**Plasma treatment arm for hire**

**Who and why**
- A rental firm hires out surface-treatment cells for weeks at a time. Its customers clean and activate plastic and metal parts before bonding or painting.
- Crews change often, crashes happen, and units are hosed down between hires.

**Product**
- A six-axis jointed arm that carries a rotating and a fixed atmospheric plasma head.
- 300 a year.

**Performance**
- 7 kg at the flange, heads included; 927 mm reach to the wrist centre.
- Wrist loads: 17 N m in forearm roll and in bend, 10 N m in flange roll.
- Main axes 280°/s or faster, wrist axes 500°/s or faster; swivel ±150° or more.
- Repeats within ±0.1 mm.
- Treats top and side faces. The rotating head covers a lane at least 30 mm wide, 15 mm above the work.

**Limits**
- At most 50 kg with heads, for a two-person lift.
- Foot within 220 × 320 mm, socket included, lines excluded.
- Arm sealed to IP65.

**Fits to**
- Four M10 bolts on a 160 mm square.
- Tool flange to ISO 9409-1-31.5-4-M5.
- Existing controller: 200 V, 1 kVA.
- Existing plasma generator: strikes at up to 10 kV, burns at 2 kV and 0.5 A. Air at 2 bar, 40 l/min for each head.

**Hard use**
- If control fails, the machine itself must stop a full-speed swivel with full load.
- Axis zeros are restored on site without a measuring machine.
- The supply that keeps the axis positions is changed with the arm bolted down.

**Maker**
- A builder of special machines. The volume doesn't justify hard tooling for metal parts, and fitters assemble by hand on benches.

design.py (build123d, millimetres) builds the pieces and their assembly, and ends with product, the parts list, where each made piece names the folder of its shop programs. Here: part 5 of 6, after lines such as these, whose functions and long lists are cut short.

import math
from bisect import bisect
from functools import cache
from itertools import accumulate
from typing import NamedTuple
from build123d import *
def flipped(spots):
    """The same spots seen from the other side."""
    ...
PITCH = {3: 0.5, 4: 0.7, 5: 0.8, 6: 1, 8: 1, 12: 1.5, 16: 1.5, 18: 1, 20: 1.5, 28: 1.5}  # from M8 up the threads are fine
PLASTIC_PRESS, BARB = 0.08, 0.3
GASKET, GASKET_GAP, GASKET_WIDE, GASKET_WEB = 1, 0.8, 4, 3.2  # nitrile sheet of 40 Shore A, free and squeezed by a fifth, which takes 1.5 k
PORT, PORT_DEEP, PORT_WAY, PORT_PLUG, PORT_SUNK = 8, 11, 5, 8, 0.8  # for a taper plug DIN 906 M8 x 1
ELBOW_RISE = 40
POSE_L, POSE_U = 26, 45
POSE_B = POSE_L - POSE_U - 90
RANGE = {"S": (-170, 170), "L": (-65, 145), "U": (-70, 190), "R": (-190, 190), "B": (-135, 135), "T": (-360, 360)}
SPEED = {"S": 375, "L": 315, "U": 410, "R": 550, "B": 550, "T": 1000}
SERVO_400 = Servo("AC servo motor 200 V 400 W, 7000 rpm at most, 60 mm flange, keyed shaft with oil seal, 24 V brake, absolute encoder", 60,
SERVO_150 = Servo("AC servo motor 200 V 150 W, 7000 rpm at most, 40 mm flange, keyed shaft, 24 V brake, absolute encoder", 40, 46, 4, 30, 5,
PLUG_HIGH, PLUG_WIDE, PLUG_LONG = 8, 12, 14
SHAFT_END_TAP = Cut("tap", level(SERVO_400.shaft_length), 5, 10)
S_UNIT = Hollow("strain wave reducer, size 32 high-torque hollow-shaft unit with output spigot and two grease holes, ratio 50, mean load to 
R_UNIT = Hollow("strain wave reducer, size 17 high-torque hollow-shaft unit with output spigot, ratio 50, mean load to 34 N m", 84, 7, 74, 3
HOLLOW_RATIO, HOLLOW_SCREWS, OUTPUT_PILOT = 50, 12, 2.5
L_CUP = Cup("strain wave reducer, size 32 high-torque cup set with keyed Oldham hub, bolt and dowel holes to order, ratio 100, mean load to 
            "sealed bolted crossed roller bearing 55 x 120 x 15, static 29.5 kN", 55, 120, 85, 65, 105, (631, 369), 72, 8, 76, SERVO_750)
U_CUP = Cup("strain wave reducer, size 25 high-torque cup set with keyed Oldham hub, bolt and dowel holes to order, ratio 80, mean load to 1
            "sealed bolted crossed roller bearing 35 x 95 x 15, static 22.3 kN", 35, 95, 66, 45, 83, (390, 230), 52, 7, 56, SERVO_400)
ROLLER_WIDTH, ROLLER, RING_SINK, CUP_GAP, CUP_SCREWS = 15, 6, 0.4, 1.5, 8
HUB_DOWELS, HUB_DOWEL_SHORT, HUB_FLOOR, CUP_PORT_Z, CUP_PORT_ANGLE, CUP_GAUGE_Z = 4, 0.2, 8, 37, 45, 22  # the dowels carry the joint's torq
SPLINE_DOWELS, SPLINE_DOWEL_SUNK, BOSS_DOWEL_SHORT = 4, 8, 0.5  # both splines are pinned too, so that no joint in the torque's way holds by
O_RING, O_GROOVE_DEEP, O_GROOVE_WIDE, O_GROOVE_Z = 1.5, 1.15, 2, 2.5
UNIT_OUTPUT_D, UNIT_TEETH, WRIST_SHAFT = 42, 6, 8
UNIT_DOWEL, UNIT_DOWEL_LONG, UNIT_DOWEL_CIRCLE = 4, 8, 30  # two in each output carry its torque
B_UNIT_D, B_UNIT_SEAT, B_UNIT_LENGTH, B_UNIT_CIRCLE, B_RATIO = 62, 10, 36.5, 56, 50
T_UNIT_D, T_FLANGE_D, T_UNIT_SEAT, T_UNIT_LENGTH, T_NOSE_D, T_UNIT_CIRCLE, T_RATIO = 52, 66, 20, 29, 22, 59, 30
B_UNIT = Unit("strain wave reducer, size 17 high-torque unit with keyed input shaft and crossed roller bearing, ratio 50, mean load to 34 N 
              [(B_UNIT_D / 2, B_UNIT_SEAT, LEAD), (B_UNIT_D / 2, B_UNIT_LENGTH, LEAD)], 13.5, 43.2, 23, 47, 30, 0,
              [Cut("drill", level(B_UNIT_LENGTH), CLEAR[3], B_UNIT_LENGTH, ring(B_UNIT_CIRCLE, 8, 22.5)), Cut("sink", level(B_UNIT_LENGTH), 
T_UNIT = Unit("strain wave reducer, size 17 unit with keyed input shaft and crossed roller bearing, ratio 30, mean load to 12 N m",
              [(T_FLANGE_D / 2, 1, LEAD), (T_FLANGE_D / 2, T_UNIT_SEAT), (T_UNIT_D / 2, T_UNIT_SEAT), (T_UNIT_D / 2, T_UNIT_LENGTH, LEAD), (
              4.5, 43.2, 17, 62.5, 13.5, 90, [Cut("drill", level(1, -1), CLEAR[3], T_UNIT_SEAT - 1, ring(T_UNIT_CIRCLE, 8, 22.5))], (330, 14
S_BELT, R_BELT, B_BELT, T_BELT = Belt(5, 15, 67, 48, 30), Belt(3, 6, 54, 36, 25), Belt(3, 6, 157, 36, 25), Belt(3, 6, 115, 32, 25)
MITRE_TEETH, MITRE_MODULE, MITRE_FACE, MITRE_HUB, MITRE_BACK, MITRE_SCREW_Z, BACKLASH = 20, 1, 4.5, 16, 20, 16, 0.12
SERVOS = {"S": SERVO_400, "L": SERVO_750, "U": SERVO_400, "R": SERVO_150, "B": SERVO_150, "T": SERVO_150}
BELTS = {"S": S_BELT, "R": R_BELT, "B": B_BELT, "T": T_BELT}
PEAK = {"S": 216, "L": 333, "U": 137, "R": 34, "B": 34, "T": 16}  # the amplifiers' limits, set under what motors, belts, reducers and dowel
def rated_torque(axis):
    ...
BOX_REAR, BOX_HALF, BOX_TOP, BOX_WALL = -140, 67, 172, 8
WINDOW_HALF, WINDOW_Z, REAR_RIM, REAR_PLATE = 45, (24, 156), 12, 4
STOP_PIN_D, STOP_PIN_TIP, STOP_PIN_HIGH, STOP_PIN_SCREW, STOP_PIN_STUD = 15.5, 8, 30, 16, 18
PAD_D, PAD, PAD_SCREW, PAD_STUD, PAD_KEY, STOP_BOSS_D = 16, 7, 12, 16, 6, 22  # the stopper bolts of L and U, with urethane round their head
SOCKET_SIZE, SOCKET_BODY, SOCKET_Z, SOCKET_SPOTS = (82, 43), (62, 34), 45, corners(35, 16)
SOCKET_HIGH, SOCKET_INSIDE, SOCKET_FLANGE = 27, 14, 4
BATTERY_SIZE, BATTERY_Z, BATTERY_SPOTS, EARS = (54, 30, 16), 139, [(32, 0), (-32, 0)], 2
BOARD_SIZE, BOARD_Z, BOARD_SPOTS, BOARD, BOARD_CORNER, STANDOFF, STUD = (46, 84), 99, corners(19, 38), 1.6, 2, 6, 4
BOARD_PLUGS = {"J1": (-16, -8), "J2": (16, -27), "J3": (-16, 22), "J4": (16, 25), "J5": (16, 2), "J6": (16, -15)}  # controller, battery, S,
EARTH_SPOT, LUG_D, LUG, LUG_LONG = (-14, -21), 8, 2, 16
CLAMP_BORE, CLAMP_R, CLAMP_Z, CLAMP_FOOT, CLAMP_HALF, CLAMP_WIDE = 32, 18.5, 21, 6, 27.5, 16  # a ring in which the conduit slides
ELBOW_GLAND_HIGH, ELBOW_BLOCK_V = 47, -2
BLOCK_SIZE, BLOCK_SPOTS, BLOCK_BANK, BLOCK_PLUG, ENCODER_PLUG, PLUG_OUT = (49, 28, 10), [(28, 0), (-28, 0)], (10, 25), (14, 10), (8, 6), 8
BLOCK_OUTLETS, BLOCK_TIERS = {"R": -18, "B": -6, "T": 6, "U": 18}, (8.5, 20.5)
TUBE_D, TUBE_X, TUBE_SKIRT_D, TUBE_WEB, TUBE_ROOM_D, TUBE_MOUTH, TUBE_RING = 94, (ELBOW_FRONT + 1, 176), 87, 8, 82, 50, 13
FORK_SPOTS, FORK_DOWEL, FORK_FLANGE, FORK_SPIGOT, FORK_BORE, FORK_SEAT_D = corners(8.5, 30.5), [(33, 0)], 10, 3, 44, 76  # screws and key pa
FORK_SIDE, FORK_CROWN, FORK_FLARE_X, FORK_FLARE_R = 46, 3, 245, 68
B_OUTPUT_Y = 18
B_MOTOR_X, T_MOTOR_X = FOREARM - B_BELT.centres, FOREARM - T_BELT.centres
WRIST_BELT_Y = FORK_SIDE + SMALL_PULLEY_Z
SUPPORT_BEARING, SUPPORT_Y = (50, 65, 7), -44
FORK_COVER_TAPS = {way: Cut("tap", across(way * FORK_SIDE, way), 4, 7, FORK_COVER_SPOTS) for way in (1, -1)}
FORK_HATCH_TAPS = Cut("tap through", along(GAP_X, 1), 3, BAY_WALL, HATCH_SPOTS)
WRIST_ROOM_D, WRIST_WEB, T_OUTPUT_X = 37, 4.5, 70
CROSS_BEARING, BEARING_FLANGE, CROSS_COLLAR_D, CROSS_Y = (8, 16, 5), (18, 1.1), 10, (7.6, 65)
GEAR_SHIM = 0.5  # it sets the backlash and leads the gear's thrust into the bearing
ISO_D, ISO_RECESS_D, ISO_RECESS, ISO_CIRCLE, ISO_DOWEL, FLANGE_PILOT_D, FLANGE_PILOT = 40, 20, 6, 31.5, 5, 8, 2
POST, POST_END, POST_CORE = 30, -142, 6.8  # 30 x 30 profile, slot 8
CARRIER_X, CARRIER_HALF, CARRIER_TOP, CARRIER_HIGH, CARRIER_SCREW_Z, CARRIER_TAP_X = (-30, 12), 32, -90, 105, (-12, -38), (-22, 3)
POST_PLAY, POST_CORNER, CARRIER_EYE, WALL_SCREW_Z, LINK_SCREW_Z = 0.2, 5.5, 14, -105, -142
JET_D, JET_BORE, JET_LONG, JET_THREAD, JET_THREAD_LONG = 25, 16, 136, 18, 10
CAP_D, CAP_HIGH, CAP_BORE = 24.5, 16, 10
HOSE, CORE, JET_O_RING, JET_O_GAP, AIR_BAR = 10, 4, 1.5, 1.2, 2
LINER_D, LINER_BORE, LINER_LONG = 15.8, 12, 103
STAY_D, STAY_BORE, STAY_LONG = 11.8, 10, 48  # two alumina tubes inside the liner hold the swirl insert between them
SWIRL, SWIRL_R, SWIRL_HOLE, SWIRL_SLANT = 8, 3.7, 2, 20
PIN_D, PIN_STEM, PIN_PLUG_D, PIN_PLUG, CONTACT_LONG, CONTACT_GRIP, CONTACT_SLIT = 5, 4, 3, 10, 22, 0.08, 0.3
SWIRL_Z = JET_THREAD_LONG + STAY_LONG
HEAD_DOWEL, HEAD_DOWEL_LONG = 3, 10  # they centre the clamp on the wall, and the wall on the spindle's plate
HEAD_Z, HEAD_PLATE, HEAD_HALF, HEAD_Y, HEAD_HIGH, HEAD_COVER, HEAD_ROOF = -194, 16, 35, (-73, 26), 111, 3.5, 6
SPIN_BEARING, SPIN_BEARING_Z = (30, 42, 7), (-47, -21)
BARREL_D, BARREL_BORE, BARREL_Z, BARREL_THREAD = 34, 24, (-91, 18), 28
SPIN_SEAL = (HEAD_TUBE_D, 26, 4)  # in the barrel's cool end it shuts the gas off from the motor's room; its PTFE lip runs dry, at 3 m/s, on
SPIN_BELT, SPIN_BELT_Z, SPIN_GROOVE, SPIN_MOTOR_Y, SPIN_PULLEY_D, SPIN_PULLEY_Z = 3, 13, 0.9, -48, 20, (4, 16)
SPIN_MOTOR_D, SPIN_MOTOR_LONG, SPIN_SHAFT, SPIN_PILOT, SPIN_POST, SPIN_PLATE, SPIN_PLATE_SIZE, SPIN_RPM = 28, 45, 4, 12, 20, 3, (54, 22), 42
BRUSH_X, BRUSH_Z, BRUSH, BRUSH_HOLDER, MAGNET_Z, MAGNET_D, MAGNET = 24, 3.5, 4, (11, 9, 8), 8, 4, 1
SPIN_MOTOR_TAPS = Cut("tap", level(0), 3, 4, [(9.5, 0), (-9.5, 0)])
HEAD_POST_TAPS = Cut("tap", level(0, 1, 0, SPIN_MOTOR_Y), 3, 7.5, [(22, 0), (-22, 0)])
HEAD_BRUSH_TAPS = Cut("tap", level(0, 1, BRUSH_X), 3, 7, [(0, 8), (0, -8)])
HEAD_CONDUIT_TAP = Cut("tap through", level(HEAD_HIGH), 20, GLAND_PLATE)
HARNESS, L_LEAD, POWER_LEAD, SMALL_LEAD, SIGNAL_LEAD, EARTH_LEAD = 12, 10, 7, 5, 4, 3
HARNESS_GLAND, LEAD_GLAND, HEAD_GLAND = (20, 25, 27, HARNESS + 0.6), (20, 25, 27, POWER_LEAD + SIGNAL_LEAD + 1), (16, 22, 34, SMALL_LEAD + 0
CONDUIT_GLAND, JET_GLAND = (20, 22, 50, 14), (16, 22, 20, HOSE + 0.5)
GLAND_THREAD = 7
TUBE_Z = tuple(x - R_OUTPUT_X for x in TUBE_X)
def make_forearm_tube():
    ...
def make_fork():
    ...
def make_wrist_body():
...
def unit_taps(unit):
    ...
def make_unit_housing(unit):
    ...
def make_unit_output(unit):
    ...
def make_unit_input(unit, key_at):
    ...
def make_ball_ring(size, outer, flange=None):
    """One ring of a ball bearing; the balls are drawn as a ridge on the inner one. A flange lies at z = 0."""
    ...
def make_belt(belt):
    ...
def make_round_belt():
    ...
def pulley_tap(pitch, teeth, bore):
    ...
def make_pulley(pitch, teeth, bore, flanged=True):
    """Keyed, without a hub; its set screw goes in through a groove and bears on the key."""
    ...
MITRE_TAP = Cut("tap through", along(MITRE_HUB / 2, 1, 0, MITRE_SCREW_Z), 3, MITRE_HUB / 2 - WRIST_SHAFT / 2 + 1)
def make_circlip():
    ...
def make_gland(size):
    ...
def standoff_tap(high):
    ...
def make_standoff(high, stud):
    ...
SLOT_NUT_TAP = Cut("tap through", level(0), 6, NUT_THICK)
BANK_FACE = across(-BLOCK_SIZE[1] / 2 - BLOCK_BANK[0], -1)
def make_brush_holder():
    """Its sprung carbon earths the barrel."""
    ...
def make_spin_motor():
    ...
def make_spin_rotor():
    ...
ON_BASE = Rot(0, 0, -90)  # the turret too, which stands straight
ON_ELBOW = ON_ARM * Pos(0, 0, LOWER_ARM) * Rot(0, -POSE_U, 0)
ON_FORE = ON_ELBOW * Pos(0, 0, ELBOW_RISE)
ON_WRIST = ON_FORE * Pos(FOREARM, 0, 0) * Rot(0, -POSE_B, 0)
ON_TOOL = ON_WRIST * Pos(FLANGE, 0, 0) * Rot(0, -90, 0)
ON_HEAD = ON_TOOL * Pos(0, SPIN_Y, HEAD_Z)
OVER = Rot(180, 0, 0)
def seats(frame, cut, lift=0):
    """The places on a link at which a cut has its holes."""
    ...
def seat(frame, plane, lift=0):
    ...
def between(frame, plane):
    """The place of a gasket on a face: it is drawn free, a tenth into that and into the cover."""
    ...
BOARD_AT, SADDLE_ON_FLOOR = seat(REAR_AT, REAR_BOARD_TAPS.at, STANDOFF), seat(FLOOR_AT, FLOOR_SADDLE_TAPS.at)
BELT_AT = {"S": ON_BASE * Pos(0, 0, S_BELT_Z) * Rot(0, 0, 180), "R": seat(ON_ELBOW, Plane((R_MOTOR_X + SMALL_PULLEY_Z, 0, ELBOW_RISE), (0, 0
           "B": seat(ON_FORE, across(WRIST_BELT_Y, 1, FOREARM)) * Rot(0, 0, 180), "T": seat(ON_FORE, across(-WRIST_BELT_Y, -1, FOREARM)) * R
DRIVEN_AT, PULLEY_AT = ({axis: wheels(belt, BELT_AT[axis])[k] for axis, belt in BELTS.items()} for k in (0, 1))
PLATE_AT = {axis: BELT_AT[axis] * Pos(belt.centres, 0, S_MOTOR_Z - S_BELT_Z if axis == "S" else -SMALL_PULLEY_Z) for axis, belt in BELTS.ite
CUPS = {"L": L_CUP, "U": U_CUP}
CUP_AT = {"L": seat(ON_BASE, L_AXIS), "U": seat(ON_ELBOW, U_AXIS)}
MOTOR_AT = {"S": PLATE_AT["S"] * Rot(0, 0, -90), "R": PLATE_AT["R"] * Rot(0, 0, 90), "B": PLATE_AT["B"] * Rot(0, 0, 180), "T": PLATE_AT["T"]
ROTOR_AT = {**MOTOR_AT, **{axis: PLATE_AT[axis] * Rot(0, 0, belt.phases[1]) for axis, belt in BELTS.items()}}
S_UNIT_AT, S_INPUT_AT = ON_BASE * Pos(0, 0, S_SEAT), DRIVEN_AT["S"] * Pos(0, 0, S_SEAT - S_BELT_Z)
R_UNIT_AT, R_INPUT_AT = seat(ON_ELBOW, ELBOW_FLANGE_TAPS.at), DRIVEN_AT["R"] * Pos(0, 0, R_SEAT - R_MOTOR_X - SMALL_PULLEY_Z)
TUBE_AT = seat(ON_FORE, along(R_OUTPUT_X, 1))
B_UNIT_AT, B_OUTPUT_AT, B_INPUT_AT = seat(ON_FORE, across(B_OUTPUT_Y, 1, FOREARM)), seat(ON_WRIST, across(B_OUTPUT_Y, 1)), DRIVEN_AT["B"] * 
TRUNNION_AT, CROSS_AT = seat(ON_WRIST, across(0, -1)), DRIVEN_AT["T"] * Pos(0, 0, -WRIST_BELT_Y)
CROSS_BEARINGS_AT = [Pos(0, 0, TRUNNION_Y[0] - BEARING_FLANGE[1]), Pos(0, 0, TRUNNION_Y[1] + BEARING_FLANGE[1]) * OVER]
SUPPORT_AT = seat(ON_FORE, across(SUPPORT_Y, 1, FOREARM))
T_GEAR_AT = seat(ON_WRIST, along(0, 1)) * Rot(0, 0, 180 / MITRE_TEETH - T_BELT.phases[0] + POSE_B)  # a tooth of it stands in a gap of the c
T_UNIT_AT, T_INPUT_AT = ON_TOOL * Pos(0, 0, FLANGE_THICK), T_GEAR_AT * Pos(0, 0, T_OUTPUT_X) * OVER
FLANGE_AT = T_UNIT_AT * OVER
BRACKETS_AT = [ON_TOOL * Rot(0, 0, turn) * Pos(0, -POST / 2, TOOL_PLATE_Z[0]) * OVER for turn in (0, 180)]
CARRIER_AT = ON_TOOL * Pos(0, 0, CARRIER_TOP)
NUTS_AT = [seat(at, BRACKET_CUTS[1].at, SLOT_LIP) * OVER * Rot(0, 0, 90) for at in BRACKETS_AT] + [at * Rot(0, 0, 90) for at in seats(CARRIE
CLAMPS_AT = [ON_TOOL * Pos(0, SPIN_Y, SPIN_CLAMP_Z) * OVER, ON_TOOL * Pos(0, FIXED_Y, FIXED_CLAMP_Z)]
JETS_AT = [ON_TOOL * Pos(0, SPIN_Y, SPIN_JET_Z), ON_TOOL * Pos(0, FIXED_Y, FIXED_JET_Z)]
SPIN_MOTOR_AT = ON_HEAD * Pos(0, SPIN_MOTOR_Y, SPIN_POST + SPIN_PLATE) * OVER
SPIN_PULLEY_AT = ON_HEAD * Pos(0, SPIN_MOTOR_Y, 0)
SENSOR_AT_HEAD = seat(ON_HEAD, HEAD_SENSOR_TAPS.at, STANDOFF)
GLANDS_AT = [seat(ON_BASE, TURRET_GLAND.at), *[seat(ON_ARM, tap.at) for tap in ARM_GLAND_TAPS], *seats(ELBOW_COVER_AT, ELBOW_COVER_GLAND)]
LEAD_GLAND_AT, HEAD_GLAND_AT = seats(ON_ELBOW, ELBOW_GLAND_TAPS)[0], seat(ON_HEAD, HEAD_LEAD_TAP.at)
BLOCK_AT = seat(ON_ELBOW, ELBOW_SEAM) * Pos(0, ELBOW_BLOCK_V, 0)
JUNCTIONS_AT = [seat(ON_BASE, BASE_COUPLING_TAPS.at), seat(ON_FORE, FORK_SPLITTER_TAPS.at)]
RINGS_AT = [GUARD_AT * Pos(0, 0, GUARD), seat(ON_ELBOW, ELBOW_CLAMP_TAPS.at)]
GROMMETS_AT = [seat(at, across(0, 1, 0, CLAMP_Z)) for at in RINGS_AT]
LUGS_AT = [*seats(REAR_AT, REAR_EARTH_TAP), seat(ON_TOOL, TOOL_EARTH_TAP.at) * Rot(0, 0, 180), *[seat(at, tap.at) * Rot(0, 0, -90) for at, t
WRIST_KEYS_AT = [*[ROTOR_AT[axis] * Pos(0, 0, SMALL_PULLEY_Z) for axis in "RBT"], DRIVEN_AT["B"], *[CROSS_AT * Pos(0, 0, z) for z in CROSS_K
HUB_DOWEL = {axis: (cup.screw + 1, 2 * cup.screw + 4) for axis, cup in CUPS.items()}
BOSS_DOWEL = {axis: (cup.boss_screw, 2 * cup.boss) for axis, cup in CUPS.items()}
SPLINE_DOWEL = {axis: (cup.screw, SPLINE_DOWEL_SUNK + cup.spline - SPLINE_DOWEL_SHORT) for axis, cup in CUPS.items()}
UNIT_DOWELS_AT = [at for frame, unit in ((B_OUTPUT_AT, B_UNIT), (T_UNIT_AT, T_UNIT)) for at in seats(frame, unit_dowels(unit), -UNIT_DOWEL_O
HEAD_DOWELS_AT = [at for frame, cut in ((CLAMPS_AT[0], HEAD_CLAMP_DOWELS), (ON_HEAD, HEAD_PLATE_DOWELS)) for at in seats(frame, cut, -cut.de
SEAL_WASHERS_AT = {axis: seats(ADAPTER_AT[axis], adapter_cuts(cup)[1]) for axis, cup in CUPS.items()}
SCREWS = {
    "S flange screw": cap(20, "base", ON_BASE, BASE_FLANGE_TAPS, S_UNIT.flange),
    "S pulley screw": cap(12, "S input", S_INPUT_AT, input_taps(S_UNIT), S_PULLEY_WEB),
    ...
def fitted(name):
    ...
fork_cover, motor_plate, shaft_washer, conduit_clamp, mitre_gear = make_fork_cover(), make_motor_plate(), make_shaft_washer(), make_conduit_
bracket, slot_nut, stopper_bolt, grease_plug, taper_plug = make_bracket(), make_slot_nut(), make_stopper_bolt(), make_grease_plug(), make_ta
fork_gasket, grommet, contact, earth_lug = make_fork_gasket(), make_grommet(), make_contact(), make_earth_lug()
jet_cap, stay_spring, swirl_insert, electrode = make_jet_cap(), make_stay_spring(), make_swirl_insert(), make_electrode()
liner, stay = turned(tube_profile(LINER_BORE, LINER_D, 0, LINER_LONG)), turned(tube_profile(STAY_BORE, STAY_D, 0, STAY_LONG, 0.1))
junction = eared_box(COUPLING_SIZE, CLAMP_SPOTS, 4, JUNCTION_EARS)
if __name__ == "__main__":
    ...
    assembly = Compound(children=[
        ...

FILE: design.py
        *[at * make_flat_ring(*bonded_seal(U_CUP)) for at in SEAL_WASHERS_AT["U"]],  # U bonded seal
        R_UNIT_AT * make_hollow_housing(R_UNIT),  # R reducer housing-1
        R_UNIT_AT * make_hollow_output(R_UNIT),  # R reducer output-1
        R_INPUT_AT * make_hollow_input(R_UNIT),  # R reducer input-1
        R_INPUT_AT * Pos(0, 0, R_UNIT.input_z) * make_r_pulley(),  # R pulley-1
        BELT_AT["R"] * make_belt(R_BELT),  # R belt-1
        *[PULLEY_AT[axis] * make_pulley(3, BELTS[axis].driver, WRIST_SHAFT) for axis in "RBT"],  # Motor pulley
        *[PLATE_AT[axis] * motor_plate for axis in "RBT"],  # Motor plate
        # Forearm with B and T drives
        TUBE_AT * make_forearm_tube(),  # Forearm tube-1
        TUBE_AT * Pos(0, 0, TUBE_WEB) * make_r_sleeve(),  # R sleeve-1
        TUBE_AT * Pos(*flipped(FORK_DOWEL)[0], TUBE_Z[1] - 6.5) * make_pin(5, 12),  # Fork dowel-1
        ON_FORE * make_fork(),  # Fork-1
        *[seat(ON_FORE, taps.at, GASKET_GAP) * fork_cover for taps in FORK_COVER_TAPS.values()],  # Fork cover
        *[between(ON_FORE, taps.at) * fork_gasket for taps in FORK_COVER_TAPS.values()],  # Fork gasket
        seat(ON_FORE, FORK_HATCH_TAPS.at, GASKET_GAP) * make_hatch(),  # Hatch-1
        between(ON_FORE, FORK_HATCH_TAPS.at) * make_hatch_gasket(),  # Hatch gasket-1
        B_UNIT_AT * make_unit_housing(B_UNIT),  # B reducer housing-1
        B_OUTPUT_AT * make_unit_output(B_UNIT),  # B reducer output-1
        B_INPUT_AT * make_unit_input(B_UNIT, WRIST_BELT_Y - B_OUTPUT_Y),  # B reducer input-1
        DRIVEN_AT["B"] * make_pulley(3, B_BELT.driven, WRIST_SHAFT, flanged=False),  # B pulley-1
        DRIVEN_AT["T"] * make_pulley(3, T_BELT.driven, WRIST_SHAFT, flanged=False),  # T pulley-1
        BELT_AT["B"] * make_belt(B_BELT),  # B belt-1
        BELT_AT["T"] * make_belt(T_BELT),  # T belt-1
        # Wrist
        ON_WRIST * make_wrist_body(),  # Wrist body-1
        TRUNNION_AT * make_trunnion(),  # Trunnion-1
        SUPPORT_AT * make_ball_ring(SUPPORT_BEARING, True),  # Support bearing outer ring-1
        SUPPORT_AT * make_ball_ring(SUPPORT_BEARING, False),  # Support bearing inner ring-1
        *[TRUNNION_AT * at * make_ball_ring(CROSS_BEARING, True, BEARING_FLANGE) for at in CROSS_BEARINGS_AT],  # Cross bearing outer ring
        *[TRUNNION_AT * at * make_ball_ring(CROSS_BEARING, False) for at in CROSS_BEARINGS_AT],  # Cross bearing inner ring
        CROSS_AT * make_cross_shaft(),  # Cross shaft-1
        CROSS_AT * make_pulley_spacer(),  # Pulley spacer-1
        CROSS_AT * Pos(0, 0, MITRE_BACK) * make_flat_ring(WRIST_SHAFT + 0.1, CROSS_COLLAR_D, GEAR_SHIM),  # Gear shim-1
        *[at * mitre_gear for at in (CROSS_AT, T_GEAR_AT)],  # Mitre gear
        T_UNIT_AT * make_unit_housing(T_UNIT),  # T reducer housing-1
        T_UNIT_AT * make_unit_output(T_UNIT),  # T reducer output-1
        T_INPUT_AT * make_unit_input(T_UNIT, T_OUTPUT_X - MITRE_SCREW_Z),  # T reducer input-1
        FLANGE_AT * make_tool_flange(),  # Tool flange-1
        *[at * make_key(WRIST_SHAFT) for at in WRIST_KEYS_AT],  # Wrist key
        *[at * make_pin(UNIT_DOWEL, UNIT_DOWEL_LONG) for at in UNIT_DOWELS_AT],  # Output dowel
        # The six servo motors, in the order S, L, U, R, B, T
        MOTOR_AT["S"] * make_stator(SERVOS["S"]),  # S stator-1
        MOTOR_AT["S"] * make_brake(SERVOS["S"]),  # S brake-1
        MOTOR_AT["S"] * make_encoder(SERVOS["S"]),  # S encoder-1
        ROTOR_AT["S"] * make_rotor(SERVOS["S"]),  # S rotor-1
        MOTOR_AT["L"] * make_stator(SERVOS["L"]),  # L stator-1
        MOTOR_AT["L"] * make_brake(SERVOS["L"]),  # L brake-1
        MOTOR_AT["L"] * make_encoder(SERVOS["L"]),  # L encoder-1
        ROTOR_AT["L"] * make_rotor(SERVOS["L"]),  # L rotor-1
        MOTOR_AT["U"] * make_stator(SERVOS["U"]),  # U stator-1
        MOTOR_AT["U"] * make_brake(SERVOS["U"]),  # U brake-1
        MOTOR_AT["U"] * make_encoder(SERVOS["U"]),  # U encoder-1
        ROTOR_AT["U"] * make_rotor(SERVOS["U"]),  # U rotor-1
        MOTOR_AT["R"] * make_stator(SERVOS["R"]),  # R stator-1
        MOTOR_AT["R"] * make_brake(SERVOS["R"]),  # R brake-1
        MOTOR_AT["R"] * make_encoder(SERVOS["R"]),  # R encoder-1
        ROTOR_AT["R"] * make_rotor(SERVOS["R"]),  # R rotor-1
        MOTOR_AT["B"] * make_stator(SERVOS["B"]),  # B stator-1
        MOTOR_AT["B"] * make_brake(SERVOS["B"]),  # B brake-1
        MOTOR_AT["B"] * make_encoder(SERVOS["B"]),  # B encoder-1
        ROTOR_AT["B"] * make_rotor(SERVOS["B"]),  # B rotor-1
        MOTOR_AT["T"] * make_stator(SERVOS["T"]),  # T stator-1
        MOTOR_AT["T"] * make_brake(SERVOS["T"]),  # T brake-1
        MOTOR_AT["T"] * make_encoder(SERVOS["T"]),  # T encoder-1
        ROTOR_AT["T"] * make_rotor(SERVOS["T"]),  # T rotor-1
        # Cable fittings
        *[at * make_gland(HARNESS_GLAND) for at in GLANDS_AT],  # Harness gland
        LEAD_GLAND_AT * make_gland(LEAD_GLAND),  # Lead gland-1
        HEAD_GLAND_AT * make_gland(HEAD_GLAND),  # Head gland-1
        seat(ON_HEAD, HEAD_CONDUIT_TAP.at) * make_gland(CONDUIT_GLAND),  # Conduit gland-1
        *[at * junction for at in JUNCTIONS_AT],  # Conduit junction
        *[at * conduit_clamp for at in RINGS_AT],  # Conduit clamp
        *[at * grommet for at in GROMMETS_AT],  # Grommet
        # Tool carrier
        ON_TOOL * Pos(ISO_CIRCLE / 2, 0, -5.5) * make_pin(ISO_DOWEL, 12),  # Tool dowel-1
        ON_TOOL * make_tool_plate(),  # Tool plate-1
        ON_TOOL * Pos(0, 0, POST_END) * make_post(),  # Post-1
        *[at * bracket for at in BRACKETS_AT],  # Bracket
        *[at * slot_nut for at in NUTS_AT],  # Slot nut
        CARRIER_AT * make_carrier(),  # Carrier-1
        ON_TOOL * Pos(0, CARRIER_HALF, LINK_SCREW_Z) * make_link_plate(),  # Link plate-1
        # The two jets: that of the rotating head, then the fixed one
        CLAMPS_AT[0] * make_head_clamp(),  # Head clamp-1
        CLAMPS_AT[1] * make_jet_clamp(),  # Jet clamp-1
        JETS_AT[0] * make_head_tube(),  # Head tube-1
        JETS_AT[1] * make_jet_tube(),  # Jet tube-1
        JETS_AT[1] * make_jet_nozzle(),  # Jet nozzle-1
        *[at * Pos(0, 0, JET_THREAD_LONG) * liner for at in JETS_AT],  # Liner
        *[at * Pos(0, 0, z) * stay for at in JETS_AT for z in (JET_THREAD_LONG, SWIRL_Z + SWIRL)],  # Liner stay
        *[at * Pos(0, 0, STAYS_TOP) * stay_spring for at in JETS_AT],  # Stay spring
        *[at * Pos(0, 0, SWIRL_Z) * swirl_insert for at in JETS_AT],  # Swirl insert
        *[at * Pos(0, 0, SWIRL_Z) * electrode for at in JETS_AT],  # Electrode
        *[at * Pos(0, 0, SWIRL_Z + SWIRL) * contact for at in JETS_AT],  # Core contact
        *[at * Pos(0, 0, JET_LONG) * jet_cap for at in JETS_AT],  # Jet cap
        *[at * Pos(0, 0, JET_THREAD_LONG + LINER_LONG + JET_O_GAP / 2) * make_o_ring(LINER_BORE, JET_O_RING) for at in JETS_AT],  # Jet O-ring
        *[at * Pos(0, 0, JET_LONG + CAP_HIGH) * make_gland(JET_GLAND) for at in JETS_AT],  # Jet gland
        # Rotating head
        ON_HEAD * make_head_wall(),  # Head wall-1
        ON_HEAD * make_head_plate(),  # Head plate-1
        ON_HEAD * make_head_cover(),  # Head cover-1
        ON_HEAD * make_gland_plate(),  # Gland plate-1
        *[at * make_pin(HEAD_DOWEL, HEAD_DOWEL_LONG) for at in HEAD_DOWELS_AT],  # Head dowel
        ON_HEAD * Pos(0, 0, -HEAD_PLATE) * make_spindle_housing(),  # Spindle housing-1
        *[ON_HEAD * Pos(0, 0, z) * make_ball_ring(SPIN_BEARING, True) for z in SPIN_BEARING_Z],  # Spindle bearing outer ring
        *[ON_HEAD * Pos(0, 0, z) * make_ball_ring(SPIN_BEARING, False) for z in SPIN_BEARING_Z],  # Spindle bearing inner ring
        ON_HEAD * Pos(0, 0, SPIN_BEARING_Z[0] + SPIN_BEARING[2]) * make_bearing_spacer(),  # Bearing spacer-1
        ON_HEAD * Pos(0, 0, CIRCLIP_Z) * make_circlip(),  # Circlip-1
        ON_HEAD * make_barrel(),  # Barrel-1
        ON_HEAD * Pos(0, 0, BARREL_Z[1]) * OVER * make_shaft_seal(*SPIN_SEAL, PLASTIC_PRESS),  # Spindle seal-1
        ON_HEAD * Pos(0, 0, BARREL_Z[0]) * make_rotary_nozzle(),  # Rotary nozzle-1
        seat(ON_HEAD, MAGNET_SEAT.at, -MAGNET_SEAT.depth) * make_pin(MAGNET_D, MAGNET),  # Magnet-1
        *[at * make_standoff(SPIN_POST, STUD) for at in seats(ON_HEAD, HEAD_POST_TAPS)],  # Long standoff
        SPIN_PULLEY_AT * Pos(0, 0, SPIN_POST) * make_spin_motor_plate(),  # Spin motor plate-1
        SPIN_MOTOR_AT * make_spin_motor(),  # Spin stator-1
        SPIN_MOTOR_AT * make_spin_rotor(),  # Spin rotor-1
        SPIN_PULLEY_AT * make_spin_pulley(),  # Spin pulley-1
        ON_HEAD * Pos(0, 0, SPIN_BELT_Z) * Rot(0, 0, -90) * make_round_belt(),  # Spin belt-1
        seat(ON_HEAD, HEAD_BRUSH_TAPS.at) * make_brush_holder(),  # Earthing brush-1
        SENSOR_AT_HEAD * make_sensor_board(),  # Sensor board-1
        # Screws
        *fitted("S flange screw"),  # S flange screw
        *fitted("S pulley screw"),  # S pulley screw
        *fitted("S motor screw"),  # S motor screw
        *fitted("S plate screw"),  # S plate screw
        *fitted("S set screw"),  # S set screw
        *fitted("Board screw"),  # Board screw
        *fitted("Saddle screw"),  # Saddle screw
        *fitted("Floor screw"),  # Floor screw
        *fitted("Socket screw"),  # Socket screw
        *fitted("Battery screw"),  # Battery screw
        *fitted("Earth screw"),  # Earth screw
        *fitted("Connector plate screw"),  # Connector plate screw
        *fitted("Base junction screw"),  # Base junction screw
        *fitted("Turret plate screw"),  # Turret plate screw
        *fitted("Turret screw"),  # Turret screw
        *fitted("L bearing screw"),  # L bearing screw
        *fitted("L flexspline screw"),  # L flexspline screw
        *fitted("L motor screw"),  # L motor screw
        *fitted("L shaft screw"),  # L shaft screw
        *fitted("L adapter screw"),  # L adapter screw
        *fitted("Motor cover screw"),  # Motor cover screw
        *fitted("L arm screw"),  # L arm screw
        *fitted("U arm screw"),  # U arm screw
        *fitted("Arm cover screw"),  # Arm cover screw
        *fitted("Guard screw"),  # Guard screw
        *fitted("Arm ring screw"),  # Arm ring screw
        *fitted("U bearing screw"),  # U bearing screw
        *fitted("U flexspline screw"),  # U flexspline screw
        *fitted("U motor screw"),  # U motor screw
        *fitted("U shaft screw"),  # U shaft screw
        *fitted("U adapter screw"),  # U adapter screw
        *fitted("R flange screw"),  # R flange screw
        *fitted("R pulley screw"),  # R pulley screw
        *fitted("R motor screw"),  # R motor screw
        *fitted("R plate screw"),  # R plate screw
        *fitted("Elbow block screw"),  # Elbow block screw
        *fitted("Elbow cover screw"),  # Elbow cover screw
        *fitted("Elbow ring screw"),  # Elbow ring screw
        *fitted("Tube screw"),  # Tube screw
        *fitted("Grease screw"),  # Grease screw
        *fitted("Fork screw"),  # Fork screw
        *fitted("Blanking screw"),  # Blanking screw
        *fitted("Hatch screw"),  # Hatch screw
        *fitted("B reducer screw"),  # B reducer screw
        *fitted("B output screw"),  # B output screw
        *fitted("B motor screw"),  # B motor screw
        *fitted("T motor screw"),  # T motor screw
        *fitted("B plate screw"),  # B plate screw
        *fitted("T plate screw"),  # T plate screw
        *fitted("R set screw"),  # R set screw
        *fitted("B set screw"),  # B set screw
        *fitted("T set screw"),  # T set screw
        *fitted("B pulley set screw"),  # B pulley set screw
        *fitted("T pulley set screw"),  # T pulley set screw
        *fitted("Cross gear set screw"),  # Cross gear set screw
        *fitted("T gear set screw"),  # T gear set screw
        *fitted("T reducer screw"),  # T reducer screw
        *fitted("Trunnion screw"),  # Trunnion screw
        *fitted("Left cover screw"),  # Left cover screw
        *fitted("Right cover screw"),  # Right cover screw
        *fitted("Fork junction screw"),  # Fork junction screw
        *fitted("Flange screw"),  # Flange screw
        *fitted("Tool plate screw"),  # Tool plate screw
        *fitted("Tool earth screw"),  # Tool earth screw
        *fitted("Head earth screw"),  # Head earth screw
        *fitted("Jet earth screw"),  # Jet earth screw
        *fitted("Bracket screw"),  # Bracket screw
        *fitted("Left post screw"),  # Left post screw
        *fitted("Right post screw"),  # Right post screw
        *fitted("Carrier screw"),  # Carrier screw
        *fitted("Wall screw"),  # Wall screw
        *fitted("Link screw"),  # Link screw
        *fitted("Head clamp screw"),  # Head clamp screw
        *fitted("Link clamp screw"),  # Link clamp screw
        *fitted("Head pinch screw"),  # Head pinch screw
        *fitted("Link pinch screw"),  # Link pinch screw
        *fitted("Head plate screw"),  # Head plate screw
        *fitted("Spindle screw"),  # Spindle screw
        *fitted("Spin motor screw"),  # Spin motor screw
        *fitted("Spin plate screw"),  # Spin plate screw
        *fitted("Spin set screw"),  # Spin set screw
        *fitted("Brush screw"),  # Brush screw
        *fitted("Sensor screw"),  # Sensor screw
        *fitted("Gland plate screw"),  # Gland plate screw
        *fitted("Roof screw"),  # Roof screw
        *fitted("Head cover screw"),  # Head cover screw
    ])

    def copies(*names):
        """Whole names stand for their first copy, or for all of a set of screws."""
        return [copy for name in names for copy in ([name] if name[-1].isdigit() or name[0] == "@" else [f"{name}-{k + 1}" for k in range(len(SCREWS[name].places) if name in SCREWS else 1)])]

    def several(name, *numbers):
        return [f"{name}-{k}" for k in numbers]

    def spot(at, *place):
        return [round(v, 4) for v in (at * Pos(*place)).position]

    def way(at, *toward):
        return [round(v, 6) for v in ((at * Pos(*(toward or (0, 0, 1)))).position - at.position).normalized()]

    def tapped(*cuts):
        return [{"male": False, "d": cut.d, "pitch": PITCH[cut.d], "from": spot(at), "to": spot(at, 0, 0, -cut.depth)} for cut in cuts for at in seats(Pos(), cut)]

    def stud(d, z0, z1):
        return [{"male": True, "d": d, "pitch": PITCH[d], "from": [0, 0, z0], "to": [0, 0, z1]}]

    def made(material, finish, *names, **more):
        return {name: {"folder": name.lower().replace(" ", "_"), "material": material, "finish": finish, **more} for name in names}

    def bought(name, material, finish, grams, **more):
        return {"bought": name, "material": material, "finish": finish, "grams": grams, **more}

    def rings(piece, name, grams, taps=()):
        return {f"{piece} outer ring": bought(name, "bearing steel", "ground steel", grams[0]), f"{piece} inner ring": bought(name, "bearing steel", "ground steel", grams[1], threads=tapped(*taps))}

    BLUE = "#1c43b0 paint"
    pieces = {
        **made("aluminium A356", BLUE, "Base", "Turret", "Shoulder motor cover", "Lower arm", "Lower arm cover", "Elbow housing", "Elbow cover", "Forearm tube", "Fork", "Fork cover", "Wrist body"),
        **made("aluminium 6061-T6", "aluminium", "Turret plate", "S pulley", "R pulley", "L adapter", "U adapter", "Trunnion", "Conduit clamp", "Tool plate", "Carrier", "Link plate", "Head wall", "Head plate",
               "Spindle housing", "Bearing spacer", "Pulley spacer", "Spin pulley", "Head clamp", "Gland plate"),
        **made("aluminium 6061-T6", BLUE, "Jet clamp"),
        **made("aluminium 6063-T6", "aluminium", "Post", "Bracket"),

        **made("aluminium 5052-H32", BLUE, "Hatch"),
        **made("aluminium 5052-H32", "aluminium", "Spin motor plate"),
        **made("alloy steel 42CrMo4", "bright steel", "L hub", "U hub", "Cross shaft"),
        **made("steel C45", "blackened steel", "L clamp ring", "U clamp ring", "Shaft washer"),
        **made("mild steel S235", "zinc steel", "Floor plate", "Connector plate", "S motor plate", "Motor plate"),
        **made("stainless steel 304", "stainless steel", "Conduit guard", "Stay spring"),
        **made("stainless steel 304", "stainless steel", "Stop pin", threads=stud(STOP_PIN_SCREW, -2 * PITCH[STOP_PIN_SCREW], -STOP_PIN_STUD)),
        **made("stainless steel 303", "stainless steel", "Tool flange"),
        **made("stainless steel 303", "stainless steel", "Jet tube", threads=tapped(*JET_TAPS)),
        **made("stainless steel 303", "stainless steel", "Head tube", threads=tapped(JET_TAPS[1])),
        **made("stainless steel 303", "stainless steel", "Jet nozzle", threads=stud(JET_THREAD, 2 * PITCH[JET_THREAD], JET_THREAD_LONG)),
        **made("stainless steel 303", "stainless steel", "Barrel", threads=tapped(BARREL_TAP)),
        **made("stainless steel 303", "stainless steel", "Rotary nozzle", threads=stud(BARREL_THREAD, 2 * PITCH[BARREL_THREAD], JET_THREAD_LONG)),
        **made("acetal (POM)", "white plastic", "S sleeve", "R sleeve"),
        **made("aluminium 6061-T6", "aluminium", "Jet cap", threads=stud(JET_THREAD, -2 * PITCH[JET_THREAD], -JET_THREAD_LONG) + tapped(CAP_TAP)),
        **made("brass C360", "brass", "Swirl insert", threads=tapped(SWIRL_TAP)),
        **made("copper", "copper", "Electrode", threads=stud(PIN_STEM, 2 * PITCH[PIN_STEM], SWIRL)),
        **made("aluminium A356", "#2b3050 paint", "Head cover"),
        **made("rubber NBR", "black rubber", "Floor gasket", "Connector gasket", "Motor cover gasket", "Arm cover gasket", "Elbow gasket", "Fork gasket", "Hatch gasket"),
        **made("FR4", "green", "Battery board", "Sensor board"),
        **{name: {"bought": screws.name} for name, screws in SCREWS.items()},
        "Turret dowel": {"bought": "ISO2338 6x16"}, "Fork dowel": {"bought": "ISO2338 5x12"}, "Tool dowel": {"bought": "ISO2338 5x12"}, "Magnet": {"bought": f"MAGNET {MAGNET_D}x{MAGNET}"},
        "Output dowel": {"bought": f"ISO2338 {UNIT_DOWEL}x{UNIT_DOWEL_LONG}"}, "Head dowel": {"bought": f"ISO2338 {HEAD_DOWEL}x{HEAD_DOWEL_LONG}"},
        "Jet O-ring": {"bought": f"ORING {LINER_BORE}x{JET_O_RING}"},
        "Key": bought("round-ended motor shaft key 5 x 5 x 16 to DIN 6885", "steel C45", "bright steel", 3),
        "Wrist key": bought("round-ended shaft key 2 x 2 x 8 to DIN 6885", "steel C45", "bright steel", 0.2),
        "S motor pulley": bought("hubless timing pulley HTD 5M, 30 teeth, for a 15 mm belt, bore 14 with keyway", "aluminium", "aluminium", 72, threads=tapped(pulley_tap(S_BELT.pitch, S_BELT.driver, SERVO_400.shaft))),
        **{name: bought(f"hubless timing pulley HTD 3M, {teeth} teeth, {rim} flanges, 6 mm belt, bore 8 with keyway", "aluminium", "aluminium", grams, threads=tapped(pulley_tap(3, teeth, WRIST_SHAFT)))
           for name, teeth, rim, grams in (("Motor pulley", B_BELT.driver, "with", 9), ("B pulley", B_BELT.driven, "without", 19), ("T pulley", T_BELT.driven, "without", 14))},
        "Gear shim": bought("ground shim for an inner ring, 8 x 10 x 0.5", "spring steel", "bright steel", 0.1),
        "Mitre gear": bought("mitre gear module 1, 20 teeth, bore 8 with keyway, case-hardened and lapped", "alloy steel", "blackened steel", 16, threads=tapped(MITRE_TAP)),
        **rings("Support bearing", "thin section bearing 50 x 65 x 7, radial, sealed, clearance C3, 6.1 kN", (27, 25)),
        **rings("Cross bearing", "flanged ball bearing F688-2RS, 8 x 16 x 5, clearance C3", (2.6, 1.8)),
        **rings("Spindle bearing", "thin section bearing 30 x 42 x 7, radial, shielded, clearance C3, 2.9 kN", (12, 13)),
        "Circlip": bought("shaft circlip DIN 471 30 x 1.5, groove 28.6 x 1.6", "spring steel", "blackened spring steel", 3.2, flexible=True),
        "Spindle seal": bought("dry-running rotary shaft seal {} x {} x {}, springless low-friction lip of carbon-filled PTFE, to 5 bar and 10 m/s".format(*SPIN_SEAL), "PTFE", "black plastic", 2.5),
        "Spin stator": bought(spin_motor := f"brushless DC motor with built-in driver, 28 mm, 24 V 15 W, {SPIN_RPM} rpm", "steel", "black paint", 90, threads=tapped(SPIN_MOTOR_TAPS)),
        "Spin rotor": bought(spin_motor, "steel", "bright steel", 35),
        "Spin belt": bought("round drive belt 3 mm, endless, 170 long", "TPU", "green", 1.5),
        "Earthing brush": bought("brush holder with sprung silver-graphite brush 4 x 4", "brass", "brass", 6),
        "Liner": bought(f"alumina tube {LINER_D} x {LINER_BORE} x {LINER_LONG}", "ceramic", "white", 33),
        "Liner stay": bought(f"alumina tube {STAY_D} x {STAY_BORE} x {STAY_LONG}, ends ground square", "ceramic", "white", 5.7),
        "Core contact": bought(f"slit spring clip contact for a {PIN_PLUG_D} mm pin, to crimp, silver-plated", "phosphor bronze", "nickel", 2.8),
        "Standoff": bought("male-female hexagon standoff M3 x 6 + 4, 5.5 across flats, brass", "brass", "brass", 1.4, threads=stud(3, 0, -STUD) + tapped(standoff_tap(STANDOFF))),
        "Long standoff": bought("male-female hexagon standoff M3 x 20 + 4, 5.5 across flats, brass", "brass", "brass", 4.4, threads=stud(3, 0, -STUD) + tapped(standoff_tap(SPIN_POST))),
        "Slot nut": bought("T-slot nut for 30 mm profile, slot 8, M6, slide-in, steel", "mild steel", "zinc steel", 7, threads=tapped(SLOT_NUT_TAP)),
        "Port plug": bought("screw plug DIN908 M8x1, steel, hexagon socket 4", "mild steel S235", "blackened steel", 5, threads=stud(8, 0, -8)),
        "Taper plug": bought("taper screw plug DIN906 M8x1, steel, hexagon socket 4", "mild steel S235", "blackened steel", 2.5, threads=stud(PORT, 0, -PORT_PLUG)),
        "Copper ring": bought("flat sealing ring DIN 7603 8 x 12 x 1, copper, for M8", "copper", "copper", 0.5),
        "Stopper bolt": bought(f"stopper bolt M{PAD_SCREW} x 1.5 x {PAD_STUD}, class 10.9, with urethane bonded round its head, {PAD_D} x {PAD}", "alloy steel", "black rubber", 22, threads=stud(PAD_SCREW, 0, -PAD_STUD)),
        "Earth lug": bought("ring terminal M4 for 2.5 mm2 with captive toothed washer, tinned", "copper", "zinc steel", 1.5),
        "Grommet": bought("polyurethane grommet for a 32 mm hole, bore 29, 16 mm wall", "TPU", "black rubber", 4),
        "Jet gland": bought("EMC fitting M16 x 1.5 that clamps a screened 10 mm hose and its conduit, nickel-plated, 10 bar", "brass", "nickel", 34, threads=stud(JET_GLAND[0], 0, -GLAND_THREAD)),
        "Socket": bought("heavy-duty keyed panel socket, 400 V, 4 contacts of 25 A, 24 of 10 A, earth and screened data module, IP67", "aluminium", "grey paint", 190),
        "Battery": bought("lithium thionyl chloride battery pack 3.6 V 5.2 Ah with fuse and keyed plug", "plastic", "black plastic", 45),
        "Harness block": bought("keyed harness block with five 6-pole plugs in, four 6-pole power plugs and four encoder plugs out, 4.2 mm pitch, 250 V 9 A a contact", "plastic", "black plastic", 55),
        "Harness saddle": bought("two-hole cable saddle for a 12 mm cable", "PA6", "black plastic", 2),
        "Conduit junction": bought("conduit junction box with strain relief, for conduits of 28.5, 18 and 12 mm", "PA6", "black plastic", 50),
        "Harness gland": bought("split EMC cable gland M20 x 1.5 for a 12 mm cable with its plugs on, nickel-plated, IP67", "brass", "nickel", 42, threads=stud(HARNESS_GLAND[0], 0, -GLAND_THREAD)),
        "Lead gland": bought("split EMC cable gland M20 x 1.5 for two cables, 7 and 4 mm, with their plugs on, nickel-plated, IP67", "brass", "nickel", 42, threads=stud(LEAD_GLAND[0], 0, -GLAND_THREAD)),
        "Head gland": bought("polyamide cable gland M16 x 1.5 with bend guard, for a 5 mm cable", "PA6", "#1c43b0 plastic", 8, threads=stud(HEAD_GLAND[0], 0, -GLAND_THREAD)),
        "Conduit gland": bought("brass conduit fitting M20 x 1.5 for 18 mm conduit", "brass", "nickel", 35, threads=stud(CONDUIT_GLAND[0], 0, -GLAND_THREAD)),
    }
    for axis, servo in SERVOS.items():
        for part, material, finish, grams in zip(("stator", "rotor", "brake", "encoder"), ("steel", "steel", "steel", "plastic"), ("black paint", "bright steel", "black paint", "black plastic"), servo.grams):
            pieces[f"{axis} {part}"] = bought(servo.name, material, finish, grams, threads=tapped(SHAFT_END_TAP) if part == "rotor" and servo.shaft > WRIST_SHAFT else [])
    for axis, unit, taps in (("S", S_UNIT, None), ("R", R_UNIT, None), ("B", B_UNIT, unit_taps(B_UNIT)), ("T", T_UNIT, unit_taps(T_UNIT))):
        pieces[f"{axis} reducer housing"] = bought(unit.name, "alloy steel", BLUE if axis == "T" else "grey steel", unit.grams[0])
        pieces[f"{axis} reducer output"] = bought(unit.name, "bearing steel", "bright steel", unit.grams[1], threads=tapped(taps or output_taps(unit)))
        pieces[f"{axis} reducer input"] = bought(unit.name, "alloy steel", "bright steel", unit.grams[2], threads=[] if taps else tapped(input_taps(unit)))
    for axis, cup in CUPS.items():
        for part, material, finish, grams in zip(("circular spline", "flexspline", "wave generator"), ("cast iron", "alloy steel", "bearing steel"), ("grey steel", "bright steel", "bright steel"), cup.grams):
            pieces[f"{axis} {part}"] = bought(cup.name, material, finish, grams)
        pieces |= rings(f"{axis} bearing", cup.bearing_name, cup.bearing_grams, [inner_ring_taps(cup)])
        pieces[f"{axis} seal"] = bought(f"rotary shaft seal {cup.bearing_bore} x {cup.seal_d} x {cup.seal}, type A, nbr", "rubber", "black rubber", round(cup.seal_d / 2.8))
        pieces[f"{axis} bonded seal"] = bought("bonded seal M{}, {} x {} x {}, nitrile".format(cup.screw, *bonded_seal(cup)), "mild steel", "zinc steel", round(cup.screw**2 / 85, 1))
        pieces[f"{axis} O-ring"] = {"bought": f"ORING {cup.spline_d - 2 * O_GROOVE_DEEP:g}x{O_RING}"}
        pieces[f"{axis} dowel"] = {"bought": "ISO2338 {}x{}".format(*HUB_DOWEL[axis])}
        pieces[f"{axis} spline dowel"] = bought("slotted spring pin ISO 8752 {} x {}, heavy duty".format(*SPLINE_DOWEL[axis]), "spring steel", "oiled spring steel", round(cup.screw**2 * SPLINE_DOWEL[axis][1] / 275, 1))
        pieces[f"{axis} flexspline dowel"] = bought("hardened dowel pin to ISO 8734, {} m6 x {}".format(*BOSS_DOWEL[axis]), "bearing steel", "ground steel", round(cup.boss_screw**2 * cup.boss / 81, 1))
    for axis, belt in BELTS.items():
        pieces[f"{axis} belt"] = bought(f"timing belt round-tooth {belt.pitch} mm, {belt.width} wide, endless, {belt.pitch * belt.teeth} long, {belt.teeth} teeth", "rubber", "black rubber",
                                        round(belt.teeth * belt.width * belt.pitch**2 / 1300), flexible=True)

    def motor_case(axis):
        return copies(f"{axis} stator", f"{axis} brake", f"{axis} encoder")

    def jet(k):
        return [f"{name}-{k}" for name in ("Liner", "Swirl insert", "Electrode", "Stay spring", "Core contact", "Jet O-ring", "Jet cap", "Jet gland")] + several("Liner stay", 2 * k - 1, 2 * k)

    def hub_dowels(axis):
        return several(f"{axis} dowel", *range(1, HUB_DOWELS + 1))

    def boss_dowels(axis):
        return several(f"{axis} flexspline dowel", *range(1, len(CUPS[axis].boss_dowels) + 1))

    def spline_dowels(axis):
        return several(f"{axis} spline dowel", *range(1, SPLINE_DOWELS + 1))

    def seal_washers(axis):
        return several(f"{axis} bonded seal", *range(1, CUP_SCREWS + 1))

    bodies = {
        "base": copies("Base"),
        "turret": copies("Turret", "Turret plate", "Turret dowel", "S sleeve", "S reducer output", "L bearing outer ring", "L seal", "L circular spline", "L adapter", "L O-ring", "Shoulder motor cover", "Motor cover gasket", "Harness gland-1")
                  + motor_case("L") + seal_washers("L") + spline_dowels("L") + several("Stopper bolt", 3, 4) + several("Taper plug", 2, 3),
        "lower arm": copies("Lower arm", "Lower arm cover", "Arm cover gasket", "Conduit guard", "Conduit clamp-1", "Grommet-1", "Stopper bolt-1", "Stopper bolt-2", "Harness gland-2", "Harness gland-3",
                            *[f"{axis} {part}" for axis in CUPS for part in ("bearing inner ring", "hub", "flexspline", "clamp ring")])
                     + hub_dowels("L") + hub_dowels("U") + boss_dowels("L") + boss_dowels("U") + several("Taper plug", 4, 5),
        "elbow": copies("Elbow housing", "Elbow cover", "U bearing outer ring", "U seal", "U circular spline", "U adapter", "U O-ring", "R reducer housing", "R belt", "Motor plate-1", "Harness block", "Harness gland-4",
                        "Lead gland", "Conduit clamp-2", "Grommet-2", "Elbow gasket") + motor_case("U") + motor_case("R") + seal_washers("U") + spline_dowels("U") + several("Taper plug", 6, 7),
        "forearm": copies("Forearm tube", "Fork", "Fork dowel", "Fork cover-1", "Fork cover-2", "Hatch", "R sleeve", "R reducer output", "B reducer housing", "B belt", "T belt", "Motor plate-2", "Motor plate-3",
                          "Support bearing outer ring", "Conduit junction-2", "Fork gasket-1", "Fork gasket-2", "Hatch gasket") + motor_case("B") + motor_case("T"),
        "wrist": copies("Wrist body", "Trunnion", "B reducer output", "Support bearing inner ring", "T reducer housing", "Taper plug-8") + several("Cross bearing outer ring", 1, 2) + several("Output dowel", 1, 2),
        "flange": copies("Tool flange", "T reducer output", "Tool dowel", "Tool plate", "Post", "Carrier", "Link plate", "Head wall", "Head plate", "Head cover", "Spindle housing", "Spin motor plate", "Spin stator", "Spin belt",
                         "Earthing brush", "Sensor board", "Head gland", "Conduit gland", "Gland plate", "Head clamp", "Head tube", "Jet clamp", "Jet tube", "Jet nozzle") + jet(1) + jet(2)
                  + several("Slot nut", 1, 2, 3, 4) + several("Head dowel", 1, 2, 3, 4) + several("Standoff", 5, 6) + several("Earth lug", 2, 3, 4) + several("Output dowel", 3, 4)
                  + [copy for name in ("Bracket", "Long standoff", "Spindle bearing outer ring") for copy in several(name, 1, 2)],
        "barrel": copies("Barrel", "Rotary nozzle", "Bearing spacer", "Circlip", "Magnet", "Spindle seal") + several("Spindle bearing inner ring", 1, 2),
        "spin rotor": copies("Spin rotor", "Spin pulley"),
        "S input": copies("S reducer input", "S pulley"),
        "S rotor": copies("S rotor", "S motor pulley", "Key-1"),
        "L rotor": copies("L rotor", "L wave generator", "Key-2", "Shaft washer-1"),
        "U rotor": copies("U rotor", "U wave generator", "Key-3", "Shaft washer-2"),
        "R input": copies("R reducer input", "R pulley"),
        "R rotor": copies("R rotor", "Motor pulley-1", "Wrist key-1"),
        "B input": copies("B reducer input", "B pulley", "Wrist key-4"),
        "B rotor": copies("B rotor", "Motor pulley-2", "Wrist key-2"),
        "T input": copies("T reducer input", "Mitre gear-2", "Wrist key-7"),
        "cross shaft": copies("Cross shaft", "Mitre gear-1", "Gear shim", "Pulley spacer", "T pulley") + several("Cross bearing inner ring", 1, 2) + several("Wrist key", 5, 6),
        "T rotor": copies("T rotor", "Motor pulley-3", "Wrist key-3"),
    }
    for name, screws in SCREWS.items():
        bodies[screws.body] += copies(name)

    def hinge(name, on, moves, at, pose=None):
        limits = {} if pose is None else {"range": [end - pose for end in RANGE[name]]}
        return {"name": name, "type": "hinge", "on": on, "moves": moves, "at": spot(at), "axis": way(at), **limits}

    # The ranges are the controller's. On an overrun it cuts the drives and drops the brakes; 1 or 2 degrees further on S meets its stop pin, and L and U their stopper bolts.
    # They are those of the bare arm. With this tool the controller's soft limits are R -60 to 60, B -120 to 45 (0 is the wrist straight) and T -120 to 45; the lines to the heads are cut for these.
    joints = [
        hinge("S", "base", "turret", ON_BASE, 0), hinge("L", "turret", "lower arm", CUP_AT["L"], POSE_L), hinge("U", "lower arm", "elbow", CUP_AT["U"] * OVER, POSE_U),
        hinge("R", "elbow", "forearm", R_UNIT_AT, 0), hinge("B", "forearm", "wrist", TRUNNION_AT, POSE_B), hinge("T", "wrist", "flange", FLANGE_AT, 0),
        hinge("spin", "flange", "barrel", ON_HEAD), hinge("spin rotor", "flange", "spin rotor", SPIN_PULLEY_AT),
        *[hinge(f"{axis} rotor", on, f"{axis} rotor", ROTOR_AT[axis]) for axis, on in zip(SERVOS, ("base", "turret", "elbow", "elbow", "forearm", "forearm"))],
        *[hinge(name, on, name, at) for name, on, at in (("S input", "base", S_INPUT_AT), ("R input", "elbow", R_INPUT_AT), ("B input", "forearm", B_INPUT_AT), ("T input", "wrist", T_GEAR_AT), ("cross shaft", "wrist", CROSS_AT))]]

    def reducer(follows, axis, ratio, *between):
        return {"follows": follows, "drive": axis, "ratio": ratio, "between": copies(*between), "unit": True}

    def belt_stage(follows, drive, belt, *between):
        return {"follows": follows, "drive": drive, "between": copies(*between), "belt": f"{belt}-1"}

    couples = [
        reducer("S input", "S", -HOLLOW_RATIO, "S reducer input", "S reducer output"), belt_stage("S rotor", "S input", "S belt", "S motor pulley", "S pulley"),
        reducer("L rotor", "L", L_CUP.ratio, "L wave generator", "L flexspline"), reducer("U rotor", "U", U_CUP.ratio, "U wave generator", "U flexspline"),
        reducer("R input", "R", -HOLLOW_RATIO, "R reducer input", "R reducer output"), belt_stage("R rotor", "R input", "R belt", "Motor pulley-1", "R pulley"),
        reducer("B input", "B", B_RATIO, "B reducer input", "B reducer output"), belt_stage("B rotor", "B input", "B belt", "Motor pulley-2", "B pulley"),
        reducer("T input", "T", -T_RATIO, "T reducer input", "T reducer output"), {"follows": "cross shaft", "drive": "T input", "ratio": -1, "between": several("Mitre gear", 1, 2)},
        belt_stage("T rotor", "cross shaft", "T belt", "Motor pulley-3", "T pulley"), belt_stage("spin rotor", "spin", "Spin belt", "Spin pulley", "Barrel")]

    # The tool's 3.5 kg are part of the payload. The L reducer runs in oil, the others in grease.
    drives = [{"joint": axis, "by": copies(f"{axis} stator", f"{axis} rotor"), "rated": rated_torque(axis), "peak": peak, "speed": SPEED[axis], "brake": True, **({"with": "B"} if axis == "T" else {})} for axis, peak in PEAK.items()]
    drives.append({"joint": "spin", "by": copies("Spin stator", "Spin rotor"), "rated": 0.045, "peak": 0.1, "speed": round(6 * SPIN_RPM * CORD_RADII[1] / CORD_RADII[0], -2), "brake": False})

    def run(body, at, *points):
        """Points of a cable on one body: a place, and the way that the cable runs there."""
        return [[body, spot(at, *place), way(at, *toward)] for place, toward in points]

    def cable(d, *runs, finish="black rubber"):
        return {"d": d, "finish": finish, "through": [point for points in runs for point in points]}

    def plug_top(axis, k):
        """The top of a motor's power plug (0) or encoder plug (1), in the motor's frame."""
        return SERVOS[axis].side / 2 + PLUG_HIGH, 0, plug_z(SERVOS[axis])[k]

    def board_plug(name, *toward):
        return run("base", BOARD_AT, ((*BOARD_PLUGS[name], BOARD + PLUG_HIGH), toward))

    UP, DOWN, AHEAD, BACK, LEFT, RIGHT = (0, 0, 1), (0, 0, -1), (1, 0, 0), (-1, 0, 0), (0, 1, 0), (0, -1, 0)
    PLATE_INSIDE, GLAND_END, SHEATH_END = BOX_REAR - GASKET_GAP, HARNESS_GLAND[2] + 1, ELBOW_GLAND_HIGH + GASKET_GAP - GLAND_THREAD
    HOSE_END, JET_TOP, CONDUIT_TOP = JET_LONG + CAP_HIGH - GLAND_THREAD, JET_LONG + CAP_HIGH + JET_GLAND[2], HEAD_HIGH + CONDUIT_GLAND[2]
    LUG_END = (LUG_LONG, 0, LUG + 1)

    def from_socket(y, z, toward, *points):
        return run("base", ON_BASE, ((PLATE_INSIDE - REAR_PLATE + SOCKET_INSIDE, y, SOCKET_Z + z), toward), *points)

    def s_motor_plug(k, toward):
        return run("base", MOTOR_AT["S"], ((SERVO_400.side / 2 + 5, -PLUG_WIDE / 2, plug_z(SERVO_400)[k]), toward))

    def through_gland(body, at, outward):
        ends = [((0, 0, z), UP if outward else DOWN) for z in (-GLAND_THREAD - 9, GLAND_END)]
        return run(body, at, *ends[::1 if outward else -1])

    def harness_tail(x, y):
        """Out of the harness's sheath to one of its five plugs."""
        out = (HARNESS - SIGNAL_LEAD - 0.5) / 2 / math.hypot(x, y)
        return cable(SIGNAL_LEAD, run("elbow", BLOCK_AT, ((out * x, out * y, SHEATH_END), (x, y, -40)), ((x, y, BLOCK_SIZE[2] + PLUG_OUT), (x, y, -40))))

    def from_block(axis, k):
        """From a motor's power plug (0) or encoder plug (1) on the block."""
        return run("elbow", BLOCK_AT, ((BLOCK_OUTLETS[axis], BANK_FACE.origin.Y - PLUG_OUT, BLOCK_TIERS[k]), RIGHT))

    PAST_R_MOTOR = [[((-50, 14, 54), (1, 0.6, 0.5)), ((0, 25, 56), (1, -0.1, -0.1)), ((26, 7, 49), (1, -0.8, -0.6))],
                    [((-58, 21, 61), (1, 0.8, 0.5)), ((0, 33, 60), (1, -0.2, -0.2)), ((33, 13, 44), (0.9, -1, -0.7))]]

    def wrist_lead(axis, k):
        """Power (0) or encoder (1): past the R motor, through the R sleeve and round the B motor. Its contacts take their plug's housing when they are through."""
        side, rise, end = {"B": -1, "T": 1}[axis], 1 - 2 * k, plug_z(SERVO_150)[k]
        y, z = 3 * side, 3 * rise
        return cable((SMALL_LEAD, SIGNAL_LEAD)[k], from_block(axis, k), run("elbow", ON_ELBOW, *[[(u, side * v, w) for u, v, w in point] for point in PAST_R_MOTOR[k]], ((52, y, ELBOW_RISE + z), AHEAD)),
                     run("forearm", ON_FORE, ((136, y, z), AHEAD), ((186, y, z), AHEAD), ((244, side * (13 + 9 * k), 29 * rise), (1, 0.2 * side, -0.1 * rise))),
                     run("forearm", ON_FORE, (((B_MOTOR_X + T_MOTOR_X) / 2 + 6 * side, side * (-end - FORK_SIDE), rise * PLUG_WIDE / 2), (0, 0.3 * side * (1 - k), -rise))))

    def through_ring(body, k, toward, x=0):
        return run(body, RINGS_AT[k], *[((x, end * toward[1], CLAMP_Z), toward) for end in (-10, 10)])

    # Rails, all from the controller through the socket: 200 V three-phase from six servo amplifiers (S and U 2.5 A, 9 A peak; L 4.4 A, 17 A peak; R, B and T 1.6 A, 5.6 A peak);
    # 24 V 3 A for the six brakes, from the controller's brake relays; 5 V 1 A for the six encoders, whose turn counters hang on the 3.6 V pack through the battery board.
    # Power and brake of each motor share a lead (1.5 mm2 to L, 0.75 to S and U, 0.3 to the wrist); the encoders answer by address on one screened serial pair, which ends in its terminator on the board.
    # L goes straight from the socket's 25 A contacts to its motor, S from three of the 10 A ones; the harness takes U, R, B and T in one piece from the socket to the block in the elbow.
    # There each motor has a 6-pole plug (three phases, earth and two brake wires), and a fifth plug carries 5 V, ground, the serial pair, the backup rail and the screen for all four encoders.
    # The socket's earth goes to a screw of its own on the connector plate, and with each power lead to a motor's case, which bonds its link.
    # The plasma generator feeds the thick conduit: to each jet an earth lead, and a screened hose with 40 l/min of air and, inside it, the core for 20 kHz, 10 kV to strike and 2 kV 0.5 A to burn.
    # That current returns by the screen, which the jet's gland clamps. The thin conduit brings the tool's earth, and 24 V 1 A, fused in the generator, for the spin motor and its Hall sensor board.
    # The stop buttons and the door switch are the controller's: on two channels they cut the amplifiers, drop the brakes and shut off the generator.
    cables = [
        # On the connector plate: earth, battery, the controller's pair to the board, and the harness's encoder wires
        cable(EARTH_LEAD, run("base", ON_BASE, ((PLATE_INSIDE + 6, 19, SOCKET_Z + SOCKET_BODY[1] / 2), (-0.2, -1, 0.8))), run("base", LUGS_AT[0], (LUG_END, BACK)), finish="green plastic"),
        cable(3, run("base", ON_BASE, ((PLATE_INSIDE + BATTERY_SIZE[2], 17, BATTERY_Z + 4), AHEAD), ((-110, 22, 129), (0, 0.4, -1))), board_plug("J2", *DOWN)),
        cable(SMALL_LEAD, from_socket(2, -3, (1, 0, 0.3), ((-114, 6, 64), (0, 0.2, 1))), board_plug("J1", 0.6, 0.1, -1)),
        cable(SIGNAL_LEAD, from_socket(-13, 6, (1, 0, 0.6), ((-107, -7, 85), (0, 0.2, 1))), board_plug("J5", 0.6, 0, -1)),
        # S power and encoder, each in a slack bow
        cable(POWER_LEAD, from_socket(24, -10, (1, 0.6, 0), ((-84, 47, 25), (1, 0.7, -0.1)), ((-18, 72, 27), (1, -0.5, 0.8)), ((-9, 57, 43), (-0.1, -1, 0.9)), ((-22, 39, 55), (-1, -0.7, 0.2))), s_motor_plug(0, LEFT)),
        cable(SIGNAL_LEAD, s_motor_plug(1, RIGHT), run("base", ON_BASE, ((-20, 49, 48), (0.3, 0.3, 1)), ((-57, 54, 117), (-1, -0.1, 0.2)), ((-106, 14, 98), (-0.2, -1, -0.6))), board_plug("J3", 0, 0.6, -1)),
        # L power and encoder: in a slack bow, up the S bore, through the turret's side and under the motor's cover
        cable(L_LEAD, from_socket(22, 9, (1, 0.5, 0.4), ((-88, 43, 72), (1, 0.5, 0.2)), ((14, 71, 69), (1, -0.7, 0.1)), ((32, 34, 81), (-0.1, -1, 0.4)), ((15, 9, 102), (-1, -0.4, 1)), ((-1, 8, 137), UP)),
              run("turret", ON_BASE, ((-1, 8, 236), UP), ((-18, 6, 286), (-0.6, 0.4, 1)), ((-30, 38, 307), LEFT), ((-34, 76, 312), (0.1, 1, 0.2))), run("turret", MOTOR_AT["L"], (plug_top("L", 0), (-1, 0.3, -0.8)))),
        cable(SIGNAL_LEAD, board_plug("J4", 0.1, 0.3, 1), run("base", ON_BASE, ((-69, -37, 123), (1, -0.1, 0)), ((2, -32, 60), (0.8, 0.2, -1)), ((50, -12, 58), (0.4, 0.5, 1)), ((9, 3, 137), UP)),
              run("turret", ON_BASE, ((8, 6, 237), UP), ((-16, 17, 281), (-0.9, 0.4, 1)), ((-33, 37, 299), LEFT), ((-32, 139, 307), (-0.2, 1, 0.1))), run("turret", MOTOR_AT["L"], (plug_top("L", 1), (-1, 0.3, -0.3)))),
